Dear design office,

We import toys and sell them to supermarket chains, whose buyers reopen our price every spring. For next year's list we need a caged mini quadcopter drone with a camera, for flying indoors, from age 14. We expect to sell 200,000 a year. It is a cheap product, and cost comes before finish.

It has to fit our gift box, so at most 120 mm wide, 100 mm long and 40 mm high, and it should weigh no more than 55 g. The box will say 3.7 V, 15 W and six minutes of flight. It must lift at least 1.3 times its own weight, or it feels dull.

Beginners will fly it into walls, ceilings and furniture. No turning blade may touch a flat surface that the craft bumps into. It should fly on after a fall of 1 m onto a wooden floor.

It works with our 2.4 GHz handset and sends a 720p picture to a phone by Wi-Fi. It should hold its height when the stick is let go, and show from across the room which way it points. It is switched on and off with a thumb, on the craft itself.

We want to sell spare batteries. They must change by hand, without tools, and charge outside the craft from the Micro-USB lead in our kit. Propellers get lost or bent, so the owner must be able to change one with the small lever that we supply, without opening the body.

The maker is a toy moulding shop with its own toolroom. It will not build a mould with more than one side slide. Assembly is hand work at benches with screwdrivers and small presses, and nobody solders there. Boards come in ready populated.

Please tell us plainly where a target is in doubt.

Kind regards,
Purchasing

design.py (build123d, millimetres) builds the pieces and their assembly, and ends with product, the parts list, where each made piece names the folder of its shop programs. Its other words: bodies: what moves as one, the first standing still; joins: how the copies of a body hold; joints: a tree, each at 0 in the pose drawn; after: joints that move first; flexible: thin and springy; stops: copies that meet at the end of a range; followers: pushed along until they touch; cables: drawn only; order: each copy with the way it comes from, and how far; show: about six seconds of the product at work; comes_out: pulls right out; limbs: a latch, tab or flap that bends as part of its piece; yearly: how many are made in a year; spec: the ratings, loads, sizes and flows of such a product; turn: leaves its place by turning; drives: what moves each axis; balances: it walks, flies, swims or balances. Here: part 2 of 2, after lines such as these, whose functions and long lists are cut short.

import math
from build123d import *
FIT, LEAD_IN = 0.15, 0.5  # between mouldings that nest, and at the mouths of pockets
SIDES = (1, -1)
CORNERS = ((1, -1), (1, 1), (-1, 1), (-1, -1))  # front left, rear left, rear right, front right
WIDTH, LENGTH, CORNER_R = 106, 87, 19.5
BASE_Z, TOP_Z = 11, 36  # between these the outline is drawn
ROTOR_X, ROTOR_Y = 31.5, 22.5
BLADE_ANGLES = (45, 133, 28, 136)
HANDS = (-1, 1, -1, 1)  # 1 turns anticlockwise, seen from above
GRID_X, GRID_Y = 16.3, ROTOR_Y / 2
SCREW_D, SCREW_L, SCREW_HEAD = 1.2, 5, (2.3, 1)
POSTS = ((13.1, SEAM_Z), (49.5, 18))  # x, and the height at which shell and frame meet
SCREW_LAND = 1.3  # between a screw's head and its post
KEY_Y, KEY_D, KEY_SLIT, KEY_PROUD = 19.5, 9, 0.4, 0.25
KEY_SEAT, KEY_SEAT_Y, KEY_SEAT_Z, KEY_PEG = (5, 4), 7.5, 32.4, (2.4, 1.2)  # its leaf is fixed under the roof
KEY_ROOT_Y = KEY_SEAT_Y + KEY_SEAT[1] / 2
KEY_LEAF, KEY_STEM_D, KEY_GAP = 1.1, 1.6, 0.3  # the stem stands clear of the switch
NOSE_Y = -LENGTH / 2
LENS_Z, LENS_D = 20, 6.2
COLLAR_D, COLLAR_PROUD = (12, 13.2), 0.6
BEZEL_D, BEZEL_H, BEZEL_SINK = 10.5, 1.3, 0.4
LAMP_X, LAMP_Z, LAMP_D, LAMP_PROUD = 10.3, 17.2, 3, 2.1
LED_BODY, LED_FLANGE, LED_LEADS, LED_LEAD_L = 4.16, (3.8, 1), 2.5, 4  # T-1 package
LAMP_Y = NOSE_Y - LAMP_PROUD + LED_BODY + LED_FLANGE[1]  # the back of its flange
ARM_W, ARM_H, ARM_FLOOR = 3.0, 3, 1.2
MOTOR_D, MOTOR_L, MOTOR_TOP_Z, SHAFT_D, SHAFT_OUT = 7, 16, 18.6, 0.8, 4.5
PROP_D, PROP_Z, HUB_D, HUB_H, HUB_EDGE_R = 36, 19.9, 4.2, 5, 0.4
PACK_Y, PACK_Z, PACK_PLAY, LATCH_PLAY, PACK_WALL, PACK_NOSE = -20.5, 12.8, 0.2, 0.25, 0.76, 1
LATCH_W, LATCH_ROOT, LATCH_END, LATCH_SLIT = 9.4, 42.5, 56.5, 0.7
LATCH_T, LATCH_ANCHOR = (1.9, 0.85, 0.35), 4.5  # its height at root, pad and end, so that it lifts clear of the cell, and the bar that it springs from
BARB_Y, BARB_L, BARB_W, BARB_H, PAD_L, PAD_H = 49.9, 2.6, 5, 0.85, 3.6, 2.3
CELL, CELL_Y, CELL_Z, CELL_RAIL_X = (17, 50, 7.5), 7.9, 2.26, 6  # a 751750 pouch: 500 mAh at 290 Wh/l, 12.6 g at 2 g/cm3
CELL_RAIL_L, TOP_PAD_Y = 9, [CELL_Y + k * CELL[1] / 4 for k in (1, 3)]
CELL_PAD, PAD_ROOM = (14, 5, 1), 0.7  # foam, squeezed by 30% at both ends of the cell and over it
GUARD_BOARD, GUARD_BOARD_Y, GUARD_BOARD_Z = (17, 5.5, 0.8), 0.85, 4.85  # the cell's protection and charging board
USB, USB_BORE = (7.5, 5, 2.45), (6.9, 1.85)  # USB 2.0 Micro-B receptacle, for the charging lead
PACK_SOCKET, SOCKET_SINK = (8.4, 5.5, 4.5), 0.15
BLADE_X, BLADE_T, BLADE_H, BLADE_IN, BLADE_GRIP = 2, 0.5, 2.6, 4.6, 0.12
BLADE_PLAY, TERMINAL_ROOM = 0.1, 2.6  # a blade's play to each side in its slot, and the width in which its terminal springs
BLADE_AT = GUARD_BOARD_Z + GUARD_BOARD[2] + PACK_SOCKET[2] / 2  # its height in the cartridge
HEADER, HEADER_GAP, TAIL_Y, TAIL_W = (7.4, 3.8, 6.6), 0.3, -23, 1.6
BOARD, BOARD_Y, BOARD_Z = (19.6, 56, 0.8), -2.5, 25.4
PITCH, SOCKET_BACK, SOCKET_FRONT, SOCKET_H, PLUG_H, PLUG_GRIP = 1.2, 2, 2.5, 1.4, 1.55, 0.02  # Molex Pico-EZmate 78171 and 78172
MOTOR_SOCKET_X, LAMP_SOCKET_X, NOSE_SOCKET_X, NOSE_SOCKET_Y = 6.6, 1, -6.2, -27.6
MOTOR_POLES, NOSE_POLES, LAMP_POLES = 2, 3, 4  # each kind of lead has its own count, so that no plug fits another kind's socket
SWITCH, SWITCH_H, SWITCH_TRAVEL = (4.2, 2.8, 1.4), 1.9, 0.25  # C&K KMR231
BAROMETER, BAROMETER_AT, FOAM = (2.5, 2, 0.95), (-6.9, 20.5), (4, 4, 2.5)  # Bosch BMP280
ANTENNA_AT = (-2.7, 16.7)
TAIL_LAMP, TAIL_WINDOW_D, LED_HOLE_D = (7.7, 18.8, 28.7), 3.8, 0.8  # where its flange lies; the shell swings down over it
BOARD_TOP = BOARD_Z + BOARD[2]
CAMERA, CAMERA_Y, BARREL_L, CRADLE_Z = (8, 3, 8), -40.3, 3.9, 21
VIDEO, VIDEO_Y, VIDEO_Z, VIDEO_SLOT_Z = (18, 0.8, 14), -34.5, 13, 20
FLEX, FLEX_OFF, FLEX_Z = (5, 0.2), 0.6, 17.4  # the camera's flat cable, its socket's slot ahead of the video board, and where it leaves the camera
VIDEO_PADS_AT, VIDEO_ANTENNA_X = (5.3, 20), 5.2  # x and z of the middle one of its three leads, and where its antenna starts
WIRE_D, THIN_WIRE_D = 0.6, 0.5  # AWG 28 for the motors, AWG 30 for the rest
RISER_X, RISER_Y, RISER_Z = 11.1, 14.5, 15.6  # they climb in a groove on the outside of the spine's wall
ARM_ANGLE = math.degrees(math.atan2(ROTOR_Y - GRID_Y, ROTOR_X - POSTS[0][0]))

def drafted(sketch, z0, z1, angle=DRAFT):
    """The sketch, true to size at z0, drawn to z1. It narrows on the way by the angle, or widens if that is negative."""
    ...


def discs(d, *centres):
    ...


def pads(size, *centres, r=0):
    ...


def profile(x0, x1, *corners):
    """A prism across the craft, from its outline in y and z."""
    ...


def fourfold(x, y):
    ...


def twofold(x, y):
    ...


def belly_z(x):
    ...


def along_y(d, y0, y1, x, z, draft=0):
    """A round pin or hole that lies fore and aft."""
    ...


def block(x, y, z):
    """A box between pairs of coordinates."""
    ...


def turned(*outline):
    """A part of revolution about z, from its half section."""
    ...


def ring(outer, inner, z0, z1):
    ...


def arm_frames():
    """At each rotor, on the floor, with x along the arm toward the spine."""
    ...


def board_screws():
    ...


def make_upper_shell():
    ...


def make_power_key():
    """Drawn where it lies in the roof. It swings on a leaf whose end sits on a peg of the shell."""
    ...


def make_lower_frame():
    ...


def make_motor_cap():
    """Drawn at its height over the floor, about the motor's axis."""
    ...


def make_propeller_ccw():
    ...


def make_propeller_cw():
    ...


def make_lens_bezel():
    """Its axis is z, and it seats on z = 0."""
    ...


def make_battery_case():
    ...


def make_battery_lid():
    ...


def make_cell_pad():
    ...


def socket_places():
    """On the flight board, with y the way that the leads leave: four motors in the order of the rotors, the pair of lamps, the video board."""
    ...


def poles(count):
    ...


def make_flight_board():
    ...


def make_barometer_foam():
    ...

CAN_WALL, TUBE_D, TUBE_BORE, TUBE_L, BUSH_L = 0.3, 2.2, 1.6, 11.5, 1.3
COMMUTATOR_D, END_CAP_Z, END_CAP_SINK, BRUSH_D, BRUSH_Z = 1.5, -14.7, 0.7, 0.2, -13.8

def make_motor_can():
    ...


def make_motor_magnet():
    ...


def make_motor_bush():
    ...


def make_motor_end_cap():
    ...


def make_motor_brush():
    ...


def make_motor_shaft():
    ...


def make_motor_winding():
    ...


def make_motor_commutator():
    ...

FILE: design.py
def make_screw():
    r, head, high = SCREW_D / 2, SCREW_HEAD[0] / 2, SCREW_HEAD[1]
    with BuildPart() as screw:
        add(turned((0, -SCREW_L), (0.1, -SCREW_L), (r, 1 - SCREW_L), (r, 0), (head, 0), (head, 0.55), (head - 0.35, high), (0, high)))
        with BuildSketch(Plane.XY.offset(high)):
            Rectangle(1.3, 0.3)
            Rectangle(0.3, 1.3)
        extrude(amount=-0.5, mode=Mode.SUBTRACT)
    return screw.part


def make_lamp():
    """A T-1 LED, with its flange on z = 0."""
    with BuildPart() as lamp:
        extrude(discs(LED_FLANGE[0]), amount=LED_FLANGE[1])
        extrude(discs(LAMP_D), amount=LED_FLANGE[1] + LED_BODY - LAMP_D / 2)
        with Locations((0, 0, LED_FLANGE[1] + LED_BODY - LAMP_D / 2)):
            Sphere(LAMP_D / 2)
        extrude(pads((0.5, 0.5), *twofold(LED_LEADS / 2, 0)), amount=-LED_LEAD_L)
    return lamp.part


def make_camera():
    """Sensor and lens holder; it looks along -y from its front face."""
    w, deep, h = CAMERA
    with BuildPart() as camera:
        add(block((-w / 2, w / 2), (0, deep), (-h / 2, h / 2)))
        add(along_y(LENS_D, 0, -BARREL_L, 0, 0))
    return camera.part


def make_camera_lens():
    with BuildPart() as lens:
        with BuildSketch(Plane.XY):
            with BuildLine():
                Polyline((0, -BARREL_L - 0.7), (0, -BARREL_L), (LENS_D / 2 - 0.35, -BARREL_L))
                TangentArc((0, -BARREL_L - 0.7), (LENS_D / 2 - 0.35, -BARREL_L), tangent=(1, 0))
            make_face()
        revolve(axis=Axis.Y)
    return lens.part


def make_video_board():
    """Stands upright on z = 0: the flat cable's socket in front, the chips behind."""
    w, t, h = VIDEO
    with BuildPart() as board:
        add(block((-w / 2, w / 2), (-t / 2, t / 2), (0, h)))
        add(block((-3.5, 3.5), (-t / 2 - 1.1, -t / 2), (0.7, 2.7)))
        add(drafted(pads(FLEX, (0, -t / 2 - FLEX_OFF)), 1.5, 2.7, 0), mode=Mode.SUBTRACT)
        for x, z, size, high in ((0, 4.2, (6, 6), 0.9), (-5.3, 3, (2.5, 3.2), 0.8), (5.3, 3, (3, 3), 0.9), (4.6, 11.2, (4, 3), 1.1)):
            add(block((x - size[0] / 2, x + size[0] / 2), (t / 2, t / 2 + high), (z - size[1] / 2, z + size[1] / 2)))
    return board.part


def plug_plan(count, grip=0):
    """A plug's outline. Its two ears lie near the back, so that it goes in one way only, and take the pull on its leads."""
    half = (count - 1) * PITCH / 2 + 0.9 + grip
    return pads((2 * half, SOCKET_FRONT + 1.3), (0, (SOCKET_FRONT - 1.3) / 2)) + pads((2 * half + 0.6, 0.9), (0, -0.5))


def make_socket(count):
    """A surface-mounted header on z = 0, open at the top; the leads leave toward +y."""
    with BuildPart() as socket:
        extrude(pads(((count - 1) * PITCH + 3, SOCKET_BACK + SOCKET_FRONT), (0, (SOCKET_FRONT - SOCKET_BACK) / 2)), amount=SOCKET_H)
        add(drafted(plug_plan(count), 0.25, SOCKET_H, 0), mode=Mode.SUBTRACT)
    return socket.part


def make_plug(count):
    """Its crimp housing, which is pressed straight down into it."""
    return drafted(plug_plan(count, PLUG_GRIP), 0.25, PLUG_H, 0)


def make_battery_contact():
    """A blade of the battery header, with its solder tail; z = 0 is the flight board's underside."""
    low, tip = PACK_Z + BLADE_AT - BLADE_H / 2 - BOARD_Z, PACK_Y + BLADE_IN
    front, back, top = TAIL_Y - TAIL_W / 2, TAIL_Y + TAIL_W / 2, BOARD[2] + 0.7
    with BuildPart() as blade:
        add(profile(-BLADE_T / 2, BLADE_T / 2, (front, top), (front, low), (tip - LEAD_IN, low), (tip, low + LEAD_IN), (tip, low + BLADE_H - LEAD_IN), (tip - LEAD_IN, low + BLADE_H), (back, low + BLADE_H), (back, top)))
        with BuildSketch(Plane.XY.offset(low)):
            Polygon((-BLADE_T / 2, front), (BLADE_T / 2, front), (BLADE_T / 2, tip - 0.8), (0.1, tip), (-0.1, tip), (-BLADE_T / 2, tip - 0.8), align=None)
        extrude(amount=top - low, mode=Mode.INTERSECT)
    return blade.part


def make_battery_header():
    w, deep, h = HEADER
    with BuildPart() as header:
        add(block((-w / 2, w / 2), (PACK_Y - HEADER_GAP - deep, PACK_Y - HEADER_GAP), (-h, 0)))
        add(block((-BLADE_X + 1, BLADE_X - 1), (PACK_Y - HEADER_GAP - deep, PACK_Y - HEADER_GAP - 1), (-h + 1, -1)), mode=Mode.SUBTRACT)
        add([Pos(x, 0) * make_battery_contact() for x, _ in twofold(BLADE_X, 0)], mode=Mode.SUBTRACT)
    return header.part


def make_switch_body():
    with BuildPart() as body:
        extrude(pads(SWITCH[:2]), amount=SWITCH[2])
        add(ring(1.66, 0, SWITCH[2] - 0.6 - SWITCH_TRAVEL, SWITCH[2]), mode=Mode.SUBTRACT)
    return body.part


def make_switch_plunger():
    return ring(1.6, 0, SWITCH[2] - 0.6, SWITCH_H)


def make_barometer():
    with BuildPart() as sensor:
        extrude(pads(BAROMETER[:2]), amount=BAROMETER[2])
    return sensor.part


def make_cell():
    """A pouch cell, whose two tabs bend down to its board; in the cartridge's coordinates, as are the parts that follow."""
    w, length, h = CELL
    high, low, down = CELL_Z + CELL_PAD[1] + 1, GUARD_BOARD_Z + GUARD_BOARD[2], GUARD_BOARD_Y + GUARD_BOARD[1] - 0.5
    with BuildPart() as cell:
        add(block((-w / 2, w / 2), (CELL_Y, CELL_Y + length), (CELL_Z, CELL_Z + h)))
        fillet(cell.edges().filter_by(Axis.Y), 1.2)
        tab = [(CELL_Y, high), (down, high), (down, low), (down - 1.5, low), (down - 1.5, low + 0.2), (down - 0.2, low + 0.2), (down - 0.2, high + 0.2), (CELL_Y, high + 0.2)]
        add([profile(x - 1.5, x + 1.5, *tab) for x, _ in twofold(CELL_RAIL_X + 0.3, 0)])
    return cell.part


def make_protection_board():
    w, deep, t = GUARD_BOARD
    with BuildPart() as board:
        add(block((-w / 2, w / 2), (GUARD_BOARD_Y, GUARD_BOARD_Y + deep), (GUARD_BOARD_Z, GUARD_BOARD_Z + t)))
        chamfer(board.edges().filter_by(Axis.Z).group_by(Axis.Y)[0], 0.4)
        add(block((-USB[0] / 2, USB[0] / 2), (SOCKET_SINK, GUARD_BOARD_Y), (GUARD_BOARD_Z, GUARD_BOARD_Z + t)))
        add([block((x - 0.7, x + 0.7), (2, 5), (GUARD_BOARD_Z - 0.9, GUARD_BOARD_Z)) for x, _ in twofold(4.7, 0) + twofold(7.4, 0)])
    return board.part


def make_charging_socket():
    """USB 2.0 Micro-B: a shell with two cut corners round a tongue."""
    (w, deep, h), (bore_w, bore_h) = USB, USB_BORE
    with BuildPart() as socket:
        for (wide, high), length, mode in (((w, h), deep, Mode.ADD), ((bore_w, bore_h), deep - 1.3, Mode.SUBTRACT)):
            with BuildSketch(Plane.XZ.offset(-SOCKET_SINK)) as section:
                with Locations((0, GUARD_BOARD_Z - h / 2)):
                    Rectangle(wide, high)
                chamfer(section.vertices().group_by(Axis.Y)[-1], 0.75)
            extrude(amount=-length, mode=mode)
        add(block((-2.5, 2.5), (SOCKET_SINK + 1, SOCKET_SINK + deep), (GUARD_BOARD_Z - h + 0.6, GUARD_BOARD_Z - h + 1.2)))
    return socket.part


def make_pack_socket():
    """The battery connector's housing. Its terminals lie behind two slots, which catch the blades 0.7 off centre and take side knocks off the beams."""
    (w, deep, h), slot = PACK_SOCKET, pads((BLADE_T + 2 * BLADE_PLAY, 2), *twofold(BLADE_X, 0))
    with BuildPart() as socket:
        add(block((-w / 2, w / 2), (SOCKET_SINK, SOCKET_SINK + deep), (BLADE_AT - h / 2, BLADE_AT + h / 2)))
        add([block((x - TERMINAL_ROOM / 2, x + TERMINAL_ROOM / 2), (1, deep - 0.2), (BLADE_AT - h / 2, BLADE_AT + h / 2 - 0.4)) for x, _ in twofold(BLADE_X, 0)], mode=Mode.SUBTRACT)
        add(drafted(slot, BLADE_AT - h / 2 + 0.3, BLADE_AT + h / 2 - 0.3, 0), mode=Mode.SUBTRACT)
        with BuildSketch(Plane.XY.offset(BLADE_AT - h / 2 + 0.3)):
            with Locations(*twofold(BLADE_X, SOCKET_SINK)):
                Polygon((-0.9, 0), (0.9, 0), (0, 1.2), align=None)
        extrude(amount=h - 0.6, mode=Mode.SUBTRACT)
    return socket.part


def make_pack_terminal():
    """Two sprung beams on a common back, drawn free: the blade that they grip spreads them."""
    t, nip, back = 0.2, BLADE_T / 2 - BLADE_GRIP, PACK_SOCKET[1] - 0.2
    inner = [(0.7, 1.1), (nip, 1.9), (nip, 2.4), (0.85, back - t)]
    half = [(0, back - t), *inner[::-1], *[(x + t, y) for x, y in inner[:-1]], (inner[-1][0] + t, back), (0, back)]
    with BuildPart() as terminal:
        with BuildSketch(Plane.XY.offset(BLADE_AT - BLADE_H / 2)):
            Polygon(*half[1:-1], *[(-x, y) for x, y in half[-2:0:-1]], align=None)
        extrude(amount=BLADE_H, dir=(0, 0, 1))
        add(block((-0.8, 0.8), (back - t, back), (BLADE_AT - PACK_SOCKET[2] / 2, BLADE_AT)))
    return terminal.part


# Wiring

def bend_radius(d):
    return 3 * d + 0.05


def wire(finish, *corners, d=THIN_WIRE_D):
    """A lead along straight runs with rounded corners."""
    points, bend = [Vector(c) for c in corners], bend_radius(d)
    way = [(b - a).normalized() for a, b in zip(points, points[1:])]
    through = [(points[0], way[0])]
    for point, before, after in zip(points[1:], way, way[1:]):
        back = bend * math.tan(math.radians(before.get_angle(after)) / 2)
        for spot, heading in ((point - before * back, before), (point + after * back, after)):
            if (spot - through[-1][0]).length > 0.15:
                through.append((spot, heading))
    through.append((points[-1], way[-1]))
    return {"d": d, "finish": f"{finish} plastic", "through": [["frame", [round(v, 2) for v in spot], [round(v, 3) for v in heading]] for spot, heading in through]}


PLUG_Z, NOSE_PLUG_Y = BOARD_TOP + 0.9, NOSE_SOCKET_Y - SOCKET_FRONT


def motor_poles(corner):
    """The y of a motor's plus and minus pole at its socket. Plus is pin 1 in all four; the motors are bought in two hands,
    with the plus lead on opposite brushes, so that neighbours turn opposite ways."""
    return [corner[1] * RISER_Y - corner[0] * side * PITCH / 2 for side in SIDES]


def motor_leads(corner, hand):
    """Plus (white or red), then minus: from the end cap up the cup's slot, along the arm's channel, past the boss, up the
    groove outside the spine and through its slot to the plug. They are cut to this length, and pressed in from outside."""
    (sx, sy), angle, bend, leads = corner, math.radians(ARM_ANGLE), bend_radius(WIRE_D), []
    for colour, pole in zip(("white", "black") if hand > 0 else ("red", "blue"), motor_poles(corner)):
        side = math.copysign(1, abs(pole) - RISER_Y)

        def arm(u, z=None):
            x, y = ROTOR_X - u * math.cos(angle) - side * WIRE_D / 2 * math.sin(angle), ROTOR_Y - u * math.sin(angle) + side * WIRE_D / 2 * math.cos(angle)
            return (x, y, z or belly_z(x) + ARM_FLOOR + WIRE_D / 2 + 0.05)
        cap, slot, y = MOTOR_TOP_Z - MOTOR_L + END_CAP_SINK, 4.05, RISER_Y + side * WIRE_D / 2
        corners = [arm(slot - 2 * bend, cap), arm(slot - 2 * bend, cap - bend), arm(slot, cap - bend), arm(slot, 14.9), arm(11), arm((ROTOR_Y - RISER_Y) / math.sin(angle), RISER_Z),
                   (RISER_X, y, RISER_Z), (RISER_X, y, PLUG_Z), (MOTOR_SOCKET_X + SOCKET_FRONT, abs(pole), PLUG_Z)]
        leads.append(wire(colour, *[(sx * x, sy * y, z) for x, y, z in corners], d=WIRE_D))
    return leads


def nose_leads():
    """Supply and data to the video board, down and across it, so that their plug has slack to lift out; ahead of them the two leads of each lamp,
    which share one plug and pass the video board's edge."""
    back, down, pin_y = VIDEO_Y + VIDEO[1] / 2, NOSE_PLUG_Y - 2, LAMP_Y + LED_LEAD_L - 1.5
    drop, (pad_x, pad_z), leads = NOSE_PLUG_Y - bend_radius(THIN_WIRE_D), VIDEO_PADS_AT, []
    for pole, colour in zip(poles(NOSE_POLES), ("red", "black", "yellow")):
        x, z = NOSE_SOCKET_X + pole, pad_z + pole
        leads.append(wire(colour, (x, NOSE_PLUG_Y, PLUG_Z), (x, drop, PLUG_Z), (x, drop, z), (pad_x, drop, z), (pad_x, back, z)))
    for side in SIDES:
        for k, colour in zip(SIDES, ("blue", "red")):
            pole, edge, high, pin = side * LAMP_SOCKET_X + PITCH + k * PITCH / 2, VIDEO[0] / 2 + 0.8 + 0.35 * k, 21.7 + 0.2 * k, LAMP_X + k * LED_LEADS / 2
            corners = [(pole, NOSE_PLUG_Y, PLUG_Z), (pole, down, PLUG_Z), (edge, down - 0.3, high), (edge, pin_y, high), (pin, pin_y, LAMP_Z + 0.25)]
            leads.append(wire(colour, *[(side * x, y, z) for x, y, z in corners]))
    return leads


def camera_cable():
    """The flat cable from the camera's back down into the video board's socket."""
    (wide, thick), y = FLEX, VIDEO_Y - VIDEO[1] / 2 - FLEX_OFF
    return [wire("#c98a2b", (x, CAMERA_Y + CAMERA[1], FLEX_Z), (x, y, FLEX_Z), (x, y, VIDEO_Z + 2.7), d=thick) for x, _ in twofold(wide / 2 - thick, 0)]


def antennas():
    """Two quarter waves of 31 mm for 2.4 GHz."""
    (x, y), back = ANTENNA_AT, VIDEO_Y + VIDEO[1] / 2
    return [wire("grey", (x, y, BOARD_TOP), (x, y, 30.2), (x, y - 28, 30.2)),
            wire("grey", *[(VIDEO_ANTENNA_X, *spot) for spot in ((back, 26.3), (back + 2.2, 26.3), (-28.5, 28.8), (-22, 30.2), (-4.2, 30.2))])]


if __name__ == "__main__":
    rotors = [Pos(*centre) for centre in fourfold(ROTOR_X, ROTOR_Y)]
    motors = [place * Pos(0, 0, MOTOR_TOP_Z) for place in arm_frames()]
    blades = [place * Pos(0, 0, PROP_Z) * Rot(0, 0, angle) for place, angle in zip(rotors, BLADE_ANGLES)]
    pack, on_board = Pos(0, PACK_Y, PACK_Z), Pos(0, 0, BOARD_TOP)
    sockets = [on_board * place for place in socket_places()]
    cell_top, pad_z = CELL_Z + CELL[2], CELL_Z + CELL_PAD[1] / 2 + 0.5
    cell_pads = [Pos(0, CELL_Y, pad_z) * Rot(90, 0, 0), Pos(0, CELL_Y + CELL[1], pad_z) * Rot(-90, 0, 0), *[Pos(0, y, cell_top) for y in TOP_PAD_Y]]
    screws = [Pos(*centre, z - SCREW_LAND) * Rot(180, 0, 0) for x, z in POSTS for centre in fourfold(x, GRID_Y)] + [on_board * Pos(*centre) for centre in board_screws()]
    can, magnet, bush, end_cap, brush = make_motor_can(), make_motor_magnet(), make_motor_bush(), make_motor_end_cap(), make_motor_brush()
    shaft, winding, commutator = make_motor_shaft(), make_motor_winding(), make_motor_commutator()
    cap, cw, ccw, lamp, screw = make_motor_cap(), make_propeller_cw(), make_propeller_ccw(), make_lamp(), make_screw()
    socket, plug, contact, terminal, pad = make_socket(MOTOR_POLES), make_plug(MOTOR_POLES), make_battery_contact(), make_pack_terminal(), make_cell_pad()
    assembly = Compound(children=[
        Pos(0, 0, 0) * make_lower_frame(),  # Lower frame-1
        Pos(0, 0, 0) * make_upper_shell(),  # Upper shell-1
        Pos(0, 0, 0) * make_power_key(),  # Power key-1
        *[place * can for place in motors],  # Motor can
        *[place * magnet for place in motors],  # Motor magnet
        *[place * Pos(0, 0, z) * bush for place in motors for z in (0, BUSH_L - TUBE_L)],  # Motor bush
        *[place * end_cap for place in motors],  # Motor end cap
        *[place * Rot(0, 0, turn) * brush for place in motors for turn in (0, 180)],  # Motor brush
        *[place * shaft for place in motors],  # Motor shaft
        *[place * winding for place in motors],  # Motor winding
        *[place * commutator for place in motors],  # Motor commutator
        *[place * cap for place in rotors],  # Motor cap
        *[place * cw for place, hand in zip(blades, HANDS) if hand < 0],  # Propeller CW
        *[place * ccw for place, hand in zip(blades, HANDS) if hand > 0],  # Propeller CCW
        Pos(0, NOSE_Y - COLLAR_PROUD + BEZEL_SINK, LENS_Z) * Rot(90, 0, 0) * make_lens_bezel(),  # Lens bezel-1
        Pos(0, CAMERA_Y, LENS_Z) * make_camera(),  # Camera-1
        Pos(0, CAMERA_Y, LENS_Z) * make_camera_lens(),  # Camera lens-1
        Pos(0, VIDEO_Y, VIDEO_Z) * make_video_board(),  # Video board-1
        *[Pos(side * LAMP_X, LAMP_Y, LAMP_Z) * Rot(90, 0, 0) * lamp for side in SIDES],  # Nose lamp
        Pos(0, 0, BOARD_Z) * make_flight_board(),  # Flight board-1
        Pos(0, 0, BOARD_Z) * make_battery_header(),  # Battery header-1
        *[Pos(*centre, BOARD_Z) * contact for centre in twofold(BLADE_X, 0)],  # Battery contact
        *[place * socket for place in sockets[:4]],  # Motor socket
        *[place * plug for place in sockets[:4]],  # Motor plug
        sockets[4] * make_socket(LAMP_POLES),  # Lamp socket-1
        sockets[4] * make_plug(LAMP_POLES),  # Lamp plug-1
        sockets[5] * make_socket(NOSE_POLES),  # Nose socket-1
        sockets[5] * make_plug(NOSE_POLES),  # Nose plug-1
        on_board * Pos(0, KEY_Y) * make_switch_body(),  # Power switch-1
        on_board * Pos(0, KEY_Y) * make_switch_plunger(),  # Switch plunger-1
        on_board * Pos(*BAROMETER_AT) * make_barometer(),  # Barometer-1
        on_board * Pos(*BAROMETER_AT, BAROMETER[2]) * make_barometer_foam(),  # Barometer foam-1
        Pos(*TAIL_LAMP) * Rot(0, 0, 90) * lamp,  # Tail lamp-1
        *[place * screw for place in screws],  # Screw
        pack * make_battery_case(),  # Battery case-1
        pack * make_battery_lid(),  # Battery lid-1
        pack * make_cell(),  # Battery cell-1
        pack * make_protection_board(),  # Protection board-1
        pack * make_charging_socket(),  # Charging socket-1
        pack * make_pack_socket(),  # Pack socket-1
        *[pack * Pos(*centre) * terminal for centre in twofold(BLADE_X, 0)],  # Pack terminal
        *[pack * place * pad for place in cell_pads],  # Cell pad
    ])


def copies(name, *numbers):
    return [f"{name}-{n}" for n in numbers]


def stator(n):
    return [*[f"Motor {part}-{n}" for part in ("can", "magnet", "end cap")], *copies("Motor bush", 2 * n - 1, 2 * n), *copies("Motor brush", 2 * n - 1, 2 * n)]


def armature(n):
    return [f"Motor {part}-{n}" for part in ("shaft", "winding", "commutator")]


FOUR = (1, 2, 3, 4)
ROTORS = ("front left rotor", "rear left rotor", "rear right rotor", "front right rotor")
PROPELLERS = ("Propeller CW-1", "Propeller CCW-1", "Propeller CW-2", "Propeller CCW-2")
PACK_INSIDE = ["Battery cell-1", "Protection board-1", "Charging socket-1", "Pack socket-1", *copies("Pack terminal", 1, 2)]
CELL_PADS, CONTACTS, LAMPS = copies("Cell pad", *FOUR), copies("Battery contact", 1, 2), copies("Nose lamp", 1, 2)
SOCKETS, PLUGS = ([*copies(f"Motor {half}", *FOUR), f"Lamp {half}-1", f"Nose {half}-1"] for half in ("socket", "plug"))
BLUE, BLACK = "#8aa5dc plastic", "#232221 plastic"
MOTOR = "coreless brushed DC motor 716, 7 x 16 mm, 3.7 V 4 W, 22000 rpm per volt, 0.42 ohm"
PACK = "LiPo battery 751750, 3.7 V 0.5 Ah 25C, on a board with protection circuit, thermistor, 0.5 A charger, Micro-USB socket and blade receptacle"
BLADE_HEADER = "blade battery connector, right-angle header, 2 poles at 4 mm, 12 A, gold over nickel"
CAMERA_UNIT, KEY_SWITCH = "camera module 720p, 8 x 8 mm, with lens and flat cable", "tactile switch KMR231G, 3 N, 4.2 x 2.8 mm, 50 mA"
SOCKET_2, PLUG_2 = "Molex Pico-EZmate 78171-0002 socket, 2 poles, 3 A", "Molex Pico-EZmate 78172-0002 plug, 2 poles, 3 A"
UP, DOWN = [0, 0, 1], [0, 0, -1]
KEY_PRESS, LATCH_PRESS, SHELL_SWING = 3.3, 7.5, 12  # degrees

product = {
    "name": "Caged mini quadcopter drone with camera",
    "yearly": 200000,
    "pieces": {
        "Upper shell": {"folder": "upper_shell", "material": "ABS", "finish": BLUE},
        "Lower frame": {"folder": "lower_frame", "material": "PP", "finish": BLUE},  # impact copolymer, as are caps, propellers and battery case and lid
        "Power key": {"folder": "power_key", "material": "ABS", "finish": BLUE},
        "Motor cap": {"folder": "motor_cap", "material": "PP", "finish": BLUE},
        "Propeller CW": {"folder": "propeller_cw", "material": "PP", "finish": BLACK},
        "Propeller CCW": {"folder": "propeller_ccw", "material": "PP", "finish": BLACK},
        "Lens bezel": {"folder": "lens_bezel", "material": "ABS", "finish": BLUE},
        "Battery case": {"folder": "battery_case", "material": "PP", "finish": BLUE},
        "Battery lid": {"folder": "battery_lid", "material": "PP", "finish": BLUE},
        "Cell pad": {"folder": "cell_pad", "material": "foam", "finish": "black foam"},
        "Flight board": {"folder": "flight_board", "material": "FR4", "finish": "green"},
        "Barometer foam": {"folder": "barometer_foam", "material": "foam", "finish": "black foam"},
        "Motor can": {"bought": MOTOR, "material": "steel", "finish": "chrome", "grams": 0.86},
        "Motor magnet": {"bought": MOTOR, "material": "neodymium", "finish": "blackened steel", "grams": 1.0},
        "Motor bush": {"bought": MOTOR, "material": "sintered bronze", "finish": "bronze", "grams": 0.015},
        "Motor end cap": {"bought": MOTOR, "material": "PA6", "finish": "white plastic", "grams": 0.05},
        "Motor brush": {"bought": MOTOR, "material": "phosphor bronze", "finish": "gold"},
        "Motor shaft": {"bought": MOTOR, "material": "stainless steel 420", "finish": "steel", "grams": 0.08},
        "Motor winding": {"bought": MOTOR, "material": "copper", "finish": "copper", "grams": 0.48},
        "Motor commutator": {"bought": MOTOR, "material": "PA6", "finish": "brass", "grams": 0.05},
        "Camera": {"bought": CAMERA_UNIT, "material": "PC", "finish": "black plastic", "grams": 0.45},
        "Camera lens": {"bought": CAMERA_UNIT, "material": "acrylic", "finish": "#14301f plastic", "grams": 0.02},
        "Video board": {"bought": "Wi-Fi video module 2.4 GHz, 3.7 V 0.7 W, 18 x 14 mm", "material": "FR4", "finish": "#1d3f7a plastic", "grams": 0.9},
        "Nose lamp": {"bought": "LED 3", "finish": "#262a38 plastic"},
        "Tail lamp": {"bought": "LED 3", "finish": "red plastic"},
        "Motor socket": {"bought": SOCKET_2, "material": "PA6", "finish": "black plastic", "grams": 0.03},
        "Motor plug": {"bought": PLUG_2, "material": "PA6", "finish": "white plastic", "grams": 0.02},
        "Lamp socket": {"bought": "Molex Pico-EZmate 78171-0004 socket, 4 poles", "material": "PA6", "finish": "black plastic", "grams": 0.05},
        "Lamp plug": {"bought": "Molex Pico-EZmate 78172-0004 plug, 4 poles", "material": "PA6", "finish": "white plastic", "grams": 0.04},
        "Nose socket": {"bought": "Molex Pico-EZmate 78171-0003 socket, 3 poles", "material": "PA6", "finish": "black plastic", "grams": 0.04},
        "Nose plug": {"bought": "Molex Pico-EZmate 78172-0003 plug, 3 poles", "material": "PA6", "finish": "white plastic", "grams": 0.03},
        "Battery header": {"bought": BLADE_HEADER, "material": "PA6", "finish": "black plastic", "grams": 0.17},
        "Battery contact": {"bought": BLADE_HEADER, "material": "brass", "finish": "gold", "grams": 0.12},
        "Power switch": {"bought": KEY_SWITCH, "material": "PA6", "finish": "steel", "grams": 0.03},
        "Switch plunger": {"bought": KEY_SWITCH, "material": "PA6", "finish": "black plastic", "grams": 0.005},
        "Barometer": {"bought": "barometer BMP280, 3 V", "material": "steel", "finish": "steel", "grams": 0.01},
        "Screw": {"bought": f"TAPPING {SCREW_D}x{SCREW_L}"},
        "Battery cell": {"bought": PACK, "material": "aluminium", "finish": "aluminium", "grams": 12.6},
        "Protection board": {"bought": PACK, "material": "FR4", "finish": "green plastic", "grams": 0.25},
        "Charging socket": {"bought": PACK, "material": "stainless steel 304", "finish": "steel", "grams": 0.2},
        "Pack socket": {"bought": PACK, "material": "PA6", "finish": "black plastic", "grams": 0.14},
        "Pack terminal": {"bought": PACK, "material": "phosphor bronze", "finish": "gold", "grams": 0.05, "flexible": True},
    },
    "bodies": {
        "frame": ["Lower frame-1", "Upper shell-1"],
        **{name: [*armature(n), propeller] for n, name, propeller in zip(FOUR, ROTORS, PROPELLERS)},
        "battery": ["Battery case-1", "Battery lid-1", *PACK_INSIDE, *CELL_PADS],
        "plunger": ["Switch plunger-1"],
    },
    "joins": [
        *[[f"Motor can-{n}", "Lower frame-1", "press"] for n in FOUR],
        *[[f"Motor cap-{n}", "Lower frame-1", "snap"] for n in FOUR],
        ["Power key-1", "Upper shell-1", "glue"],
        *[[propeller, f"Motor shaft-{n}", "press"] for n, propeller in zip(FOUR, PROPELLERS)],
        ["Lens bezel-1", "Upper shell-1", "glue"],
        *[[part, "Lower frame-1", "press"] for part in ("Camera-1", "Video board-1", *LAMPS)],  # between crush ribs or in slots; bezel and shell then shut them in
        ["Camera lens-1", "Camera-1", "glue"],
        *[[part, "Flight board-1", "solder"] for part in (*SOCKETS, "Power switch-1", "Barometer-1", "Tail lamp-1", *CONTACTS)],
        *[[plug_name, socket_name, "press"] for plug_name, socket_name in zip(PLUGS, SOCKETS)],
        ["Barometer foam-1", "Barometer-1", "glue"],  # stuck at its edges only, so that the sensor's vent stays open; drawn flat on it
        *[[pad_name, "Battery cell-1", "glue"] for pad_name in CELL_PADS],  # self-adhesive
        *[[socket_name, "Protection board-1", "solder"] for socket_name in ("Charging socket-1", "Pack socket-1")],
        ["Battery lid-1", "Battery case-1", "weld"],  # ultrasonic, on a shear joint
    ],
    "joints": [
        *[{"name": name, "type": "hinge", "on": "frame", "moves": name, "at": [*centre, MOTOR_TOP_Z], "axis": [0, 0, hand]} for name, centre, hand in zip(ROTORS, fourfold(ROTOR_X, ROTOR_Y), HANDS)],
        {"name": "battery", "type": "slide", "on": "frame", "moves": "battery", "at": [0, PACK_Y, PACK_Z], "axis": [0, 1, 0], "range": [0, 65], "comes_out": True, "after": {"latch": LATCH_PRESS}},
        {"name": "switch", "type": "slide", "on": "frame", "moves": "plunger", "at": [0, KEY_Y, BOARD_TOP], "axis": DOWN, "range": [0, SWITCH_TRAVEL]},
    ],
    "limbs": [
        {"name": "key", "of": "Power key-1", "box": [[-KEY_D, KEY_ROOT_Y + 0.3, BOARD_TOP], [KEY_D, KEY_Y + KEY_D, TOP_Z]], "at": [0, KEY_ROOT_Y + 0.3, KEY_SEAT_Z - KEY_LEAF / 2], "axis": [-1, 0, 0], "range": [0, KEY_PRESS]},
        {"name": "latch", "of": "Battery case-1", "box": [[-LATCH_W / 2 - 0.2, LATCH_ROOT + 0.2, -PAD_H - 0.1], [LATCH_W / 2 + 0.2, LATCH_END + 0.2, LATCH_T[0] + 0.1]], "at": [0, PACK_Y + LATCH_ROOT, PACK_Z + LATCH_T[0] / 2], "axis": [1, 0, 0], "range": [0, LATCH_PRESS]},
    ],
    "followers": [{"joint": "switch", "between": ["Switch plunger-1", "key"], "toward": -1}],
    "stops": [{"joint": "battery", "at": 0, "between": ["Battery case-1", "Lower frame-1"]}],
    # Full throttle on 3.7 V, behind 0.06 ohm (cell, protection, blades, shunt) and 0.08 ohm a motor (MOSFET, plug, leads): 41000 rpm and 78 g of
    # installed thrust, 1.6 times the 49 g that it flies at with wires and chips; 1.8 times on 4.0 V and 1.45 on 3.5 V. It hovers at 32500 rpm, on 0.66 of the throttle.
    "drives": [{"joint": name, "by": [f"Motor can-{n}", f"Motor winding-{n}"], "rated": 0.0007, "peak": 0.0009, "speed": 40000 * 6} for n, name in zip(FOUR, ROTORS)],
    "balances": True,
    # Rails: VBAT, 3.7 V from the cell through its protection board, the blade connector (12 A) and the shunt R23: 4.4 A in hover, 10 A at full throttle, when it sags to 3.1 V.
    #        VSYS, VBAT through Q5, which the key turns on and the controller holds: 0.3 A to the boost converter U6 and the regulator U5.
    #        VBOOST, 4.2 V 0.2 A from U6, down to 2.5 V at the cell: video board and lamps.
    #        +2V8, 2.8 V 40 mA from U5, down to 2.85 V at the cell: controller U1, radio U2, gyro U3, barometer U4, amplifier U7, all on the flight board.
    #        The pack is charged outside the craft, with 5 V 0.5 A at its own Micro-USB socket; its charger reads the thermistor.
    # Motors 1 to 4: 1.55 A in hover, 2.4 A at full throttle, switched by Q1 to Q4 (5 A, 20 A in pulses), each through two AWG 28 leads and a 3 A plug in J1 to J4. No brakes or encoders.
    #        The controller reads the shunt through the amplifier U7 (0.1 V an ampere). It pulses the motors a quarter period apart, takes each one's current from the step
    #        at its edge, and holds it under 2.8 A, also as it starts; a rotor that stays at that limit for 0.2 s is jammed, and all four stop.
    # Video board: the nose plug in J5. The camera is fed by its flat cable. Nose lamps: their common plug in J8. The tail lamp is soldered to the flight board. On the handset's stop, or the key, the controller shuts Q1 to Q4.
    # The two grey wires are antennas and end free.
    "cables": [*[lead for corner, hand in zip(CORNERS, HANDS) for lead in motor_leads(corner, hand)], *nose_leads(), *camera_cable(), *antennas()],

    "order": [
        {"put": ["Lower frame-1"]},
        {"group": "board", "steps": [
            {"put": ["Flight board-1"]},
            {"put": ["Barometer-1"], "from": UP, "travel": 5},
            {"put": ["Power switch-1", "Switch plunger-1"], "from": UP, "travel": 5},
            {"put": SOCKETS, "from": UP, "travel": 5},
            {"put": ["Tail lamp-1"], "from": UP, "travel": 5},
            {"put": ["Battery header-1", *CONTACTS], "from": DOWN, "travel": 5},
            {"put": ["Barometer foam-1"], "from": UP, "travel": 5},
        ]},
        {"put": ["@board"], "from": UP, "travel": 18},
        {"put": copies("Screw", 9, 10), "from": UP, "travel": 14},
        # The camera's flat cable is plugged into the video board before both are pressed home
        {"put": ["Video board-1", "Camera-1", "Camera lens-1"], "from": UP, "travel": 20},
        {"put": LAMPS, "from": UP, "travel": 18},
        *[{"put": [*stator(n), *armature(n)], "from": UP, "travel": 22} for n in FOUR],
        {"put": copies("Motor cap", *FOUR), "from": UP, "travel": 14},
        # All that has leads now stands on the open frame: the plugs are pressed down, the leads go into their grooves, and the craft is run
        {"put": PLUGS, "from": UP, "travel": 8},
        {"put": list(PROPELLERS), "from": UP, "travel": 8},
        {"group": "top", "steps": [
            {"put": ["Upper shell-1"]},
            {"put": ["Power key-1"], "from": DOWN, "travel": 24},
        ]},
        # The shell carries no lead. It goes over lens and lamps nose first, and its tail swings down
        {"put": ["@top"], "turn": {"at": [0, NOSE_Y + 0.3, 14], "axis": [1, 0, 0], "angle": SHELL_SWING}, "path": [[0, -3.8, 0], [0, 0, 26]]},
        {"put": copies("Screw", *range(1, 9)), "from": DOWN, "travel": 30},
        {"put": ["Lens bezel-1"], "from": [0, -1, 0], "travel": 6},
        {"group": "cell", "steps": [
            {"put": PACK_INSIDE},
            {"put": CELL_PADS[:1], "from": DOWN, "travel": 8},
            {"put": CELL_PADS[1:2], "from": [0, 1, 0], "travel": 4},
            {"put": CELL_PADS[2:], "from": UP, "travel": 4},
        ]},
        {"group": "pack", "steps": [
            {"put": ["Battery case-1"]},
            {"put": ["@cell"], "from": UP, "travel": 12},
            {"put": ["Battery lid-1"], "from": UP, "travel": 9},
        ]},
        {"put": ["@pack"], "from": [0, 1, 0], "travel": 66},
    ],
    "show": [
        {"move": {"key": KEY_PRESS}, "seconds": 0.4},
        {"move": {"key": 0}, "light": True, "seconds": 0.4},
        {"move": {name: 360 for name in ROTORS}, "seconds": 1.4},
        {"move": {name: 2880 for name in ROTORS}, "seconds": 4, "steady": True},
    ],
    "spec": {"grams": 42, "size": [WIDTH, None, None], "volts": 3.7, "watts": 15, "run_hours": 0.1},
}
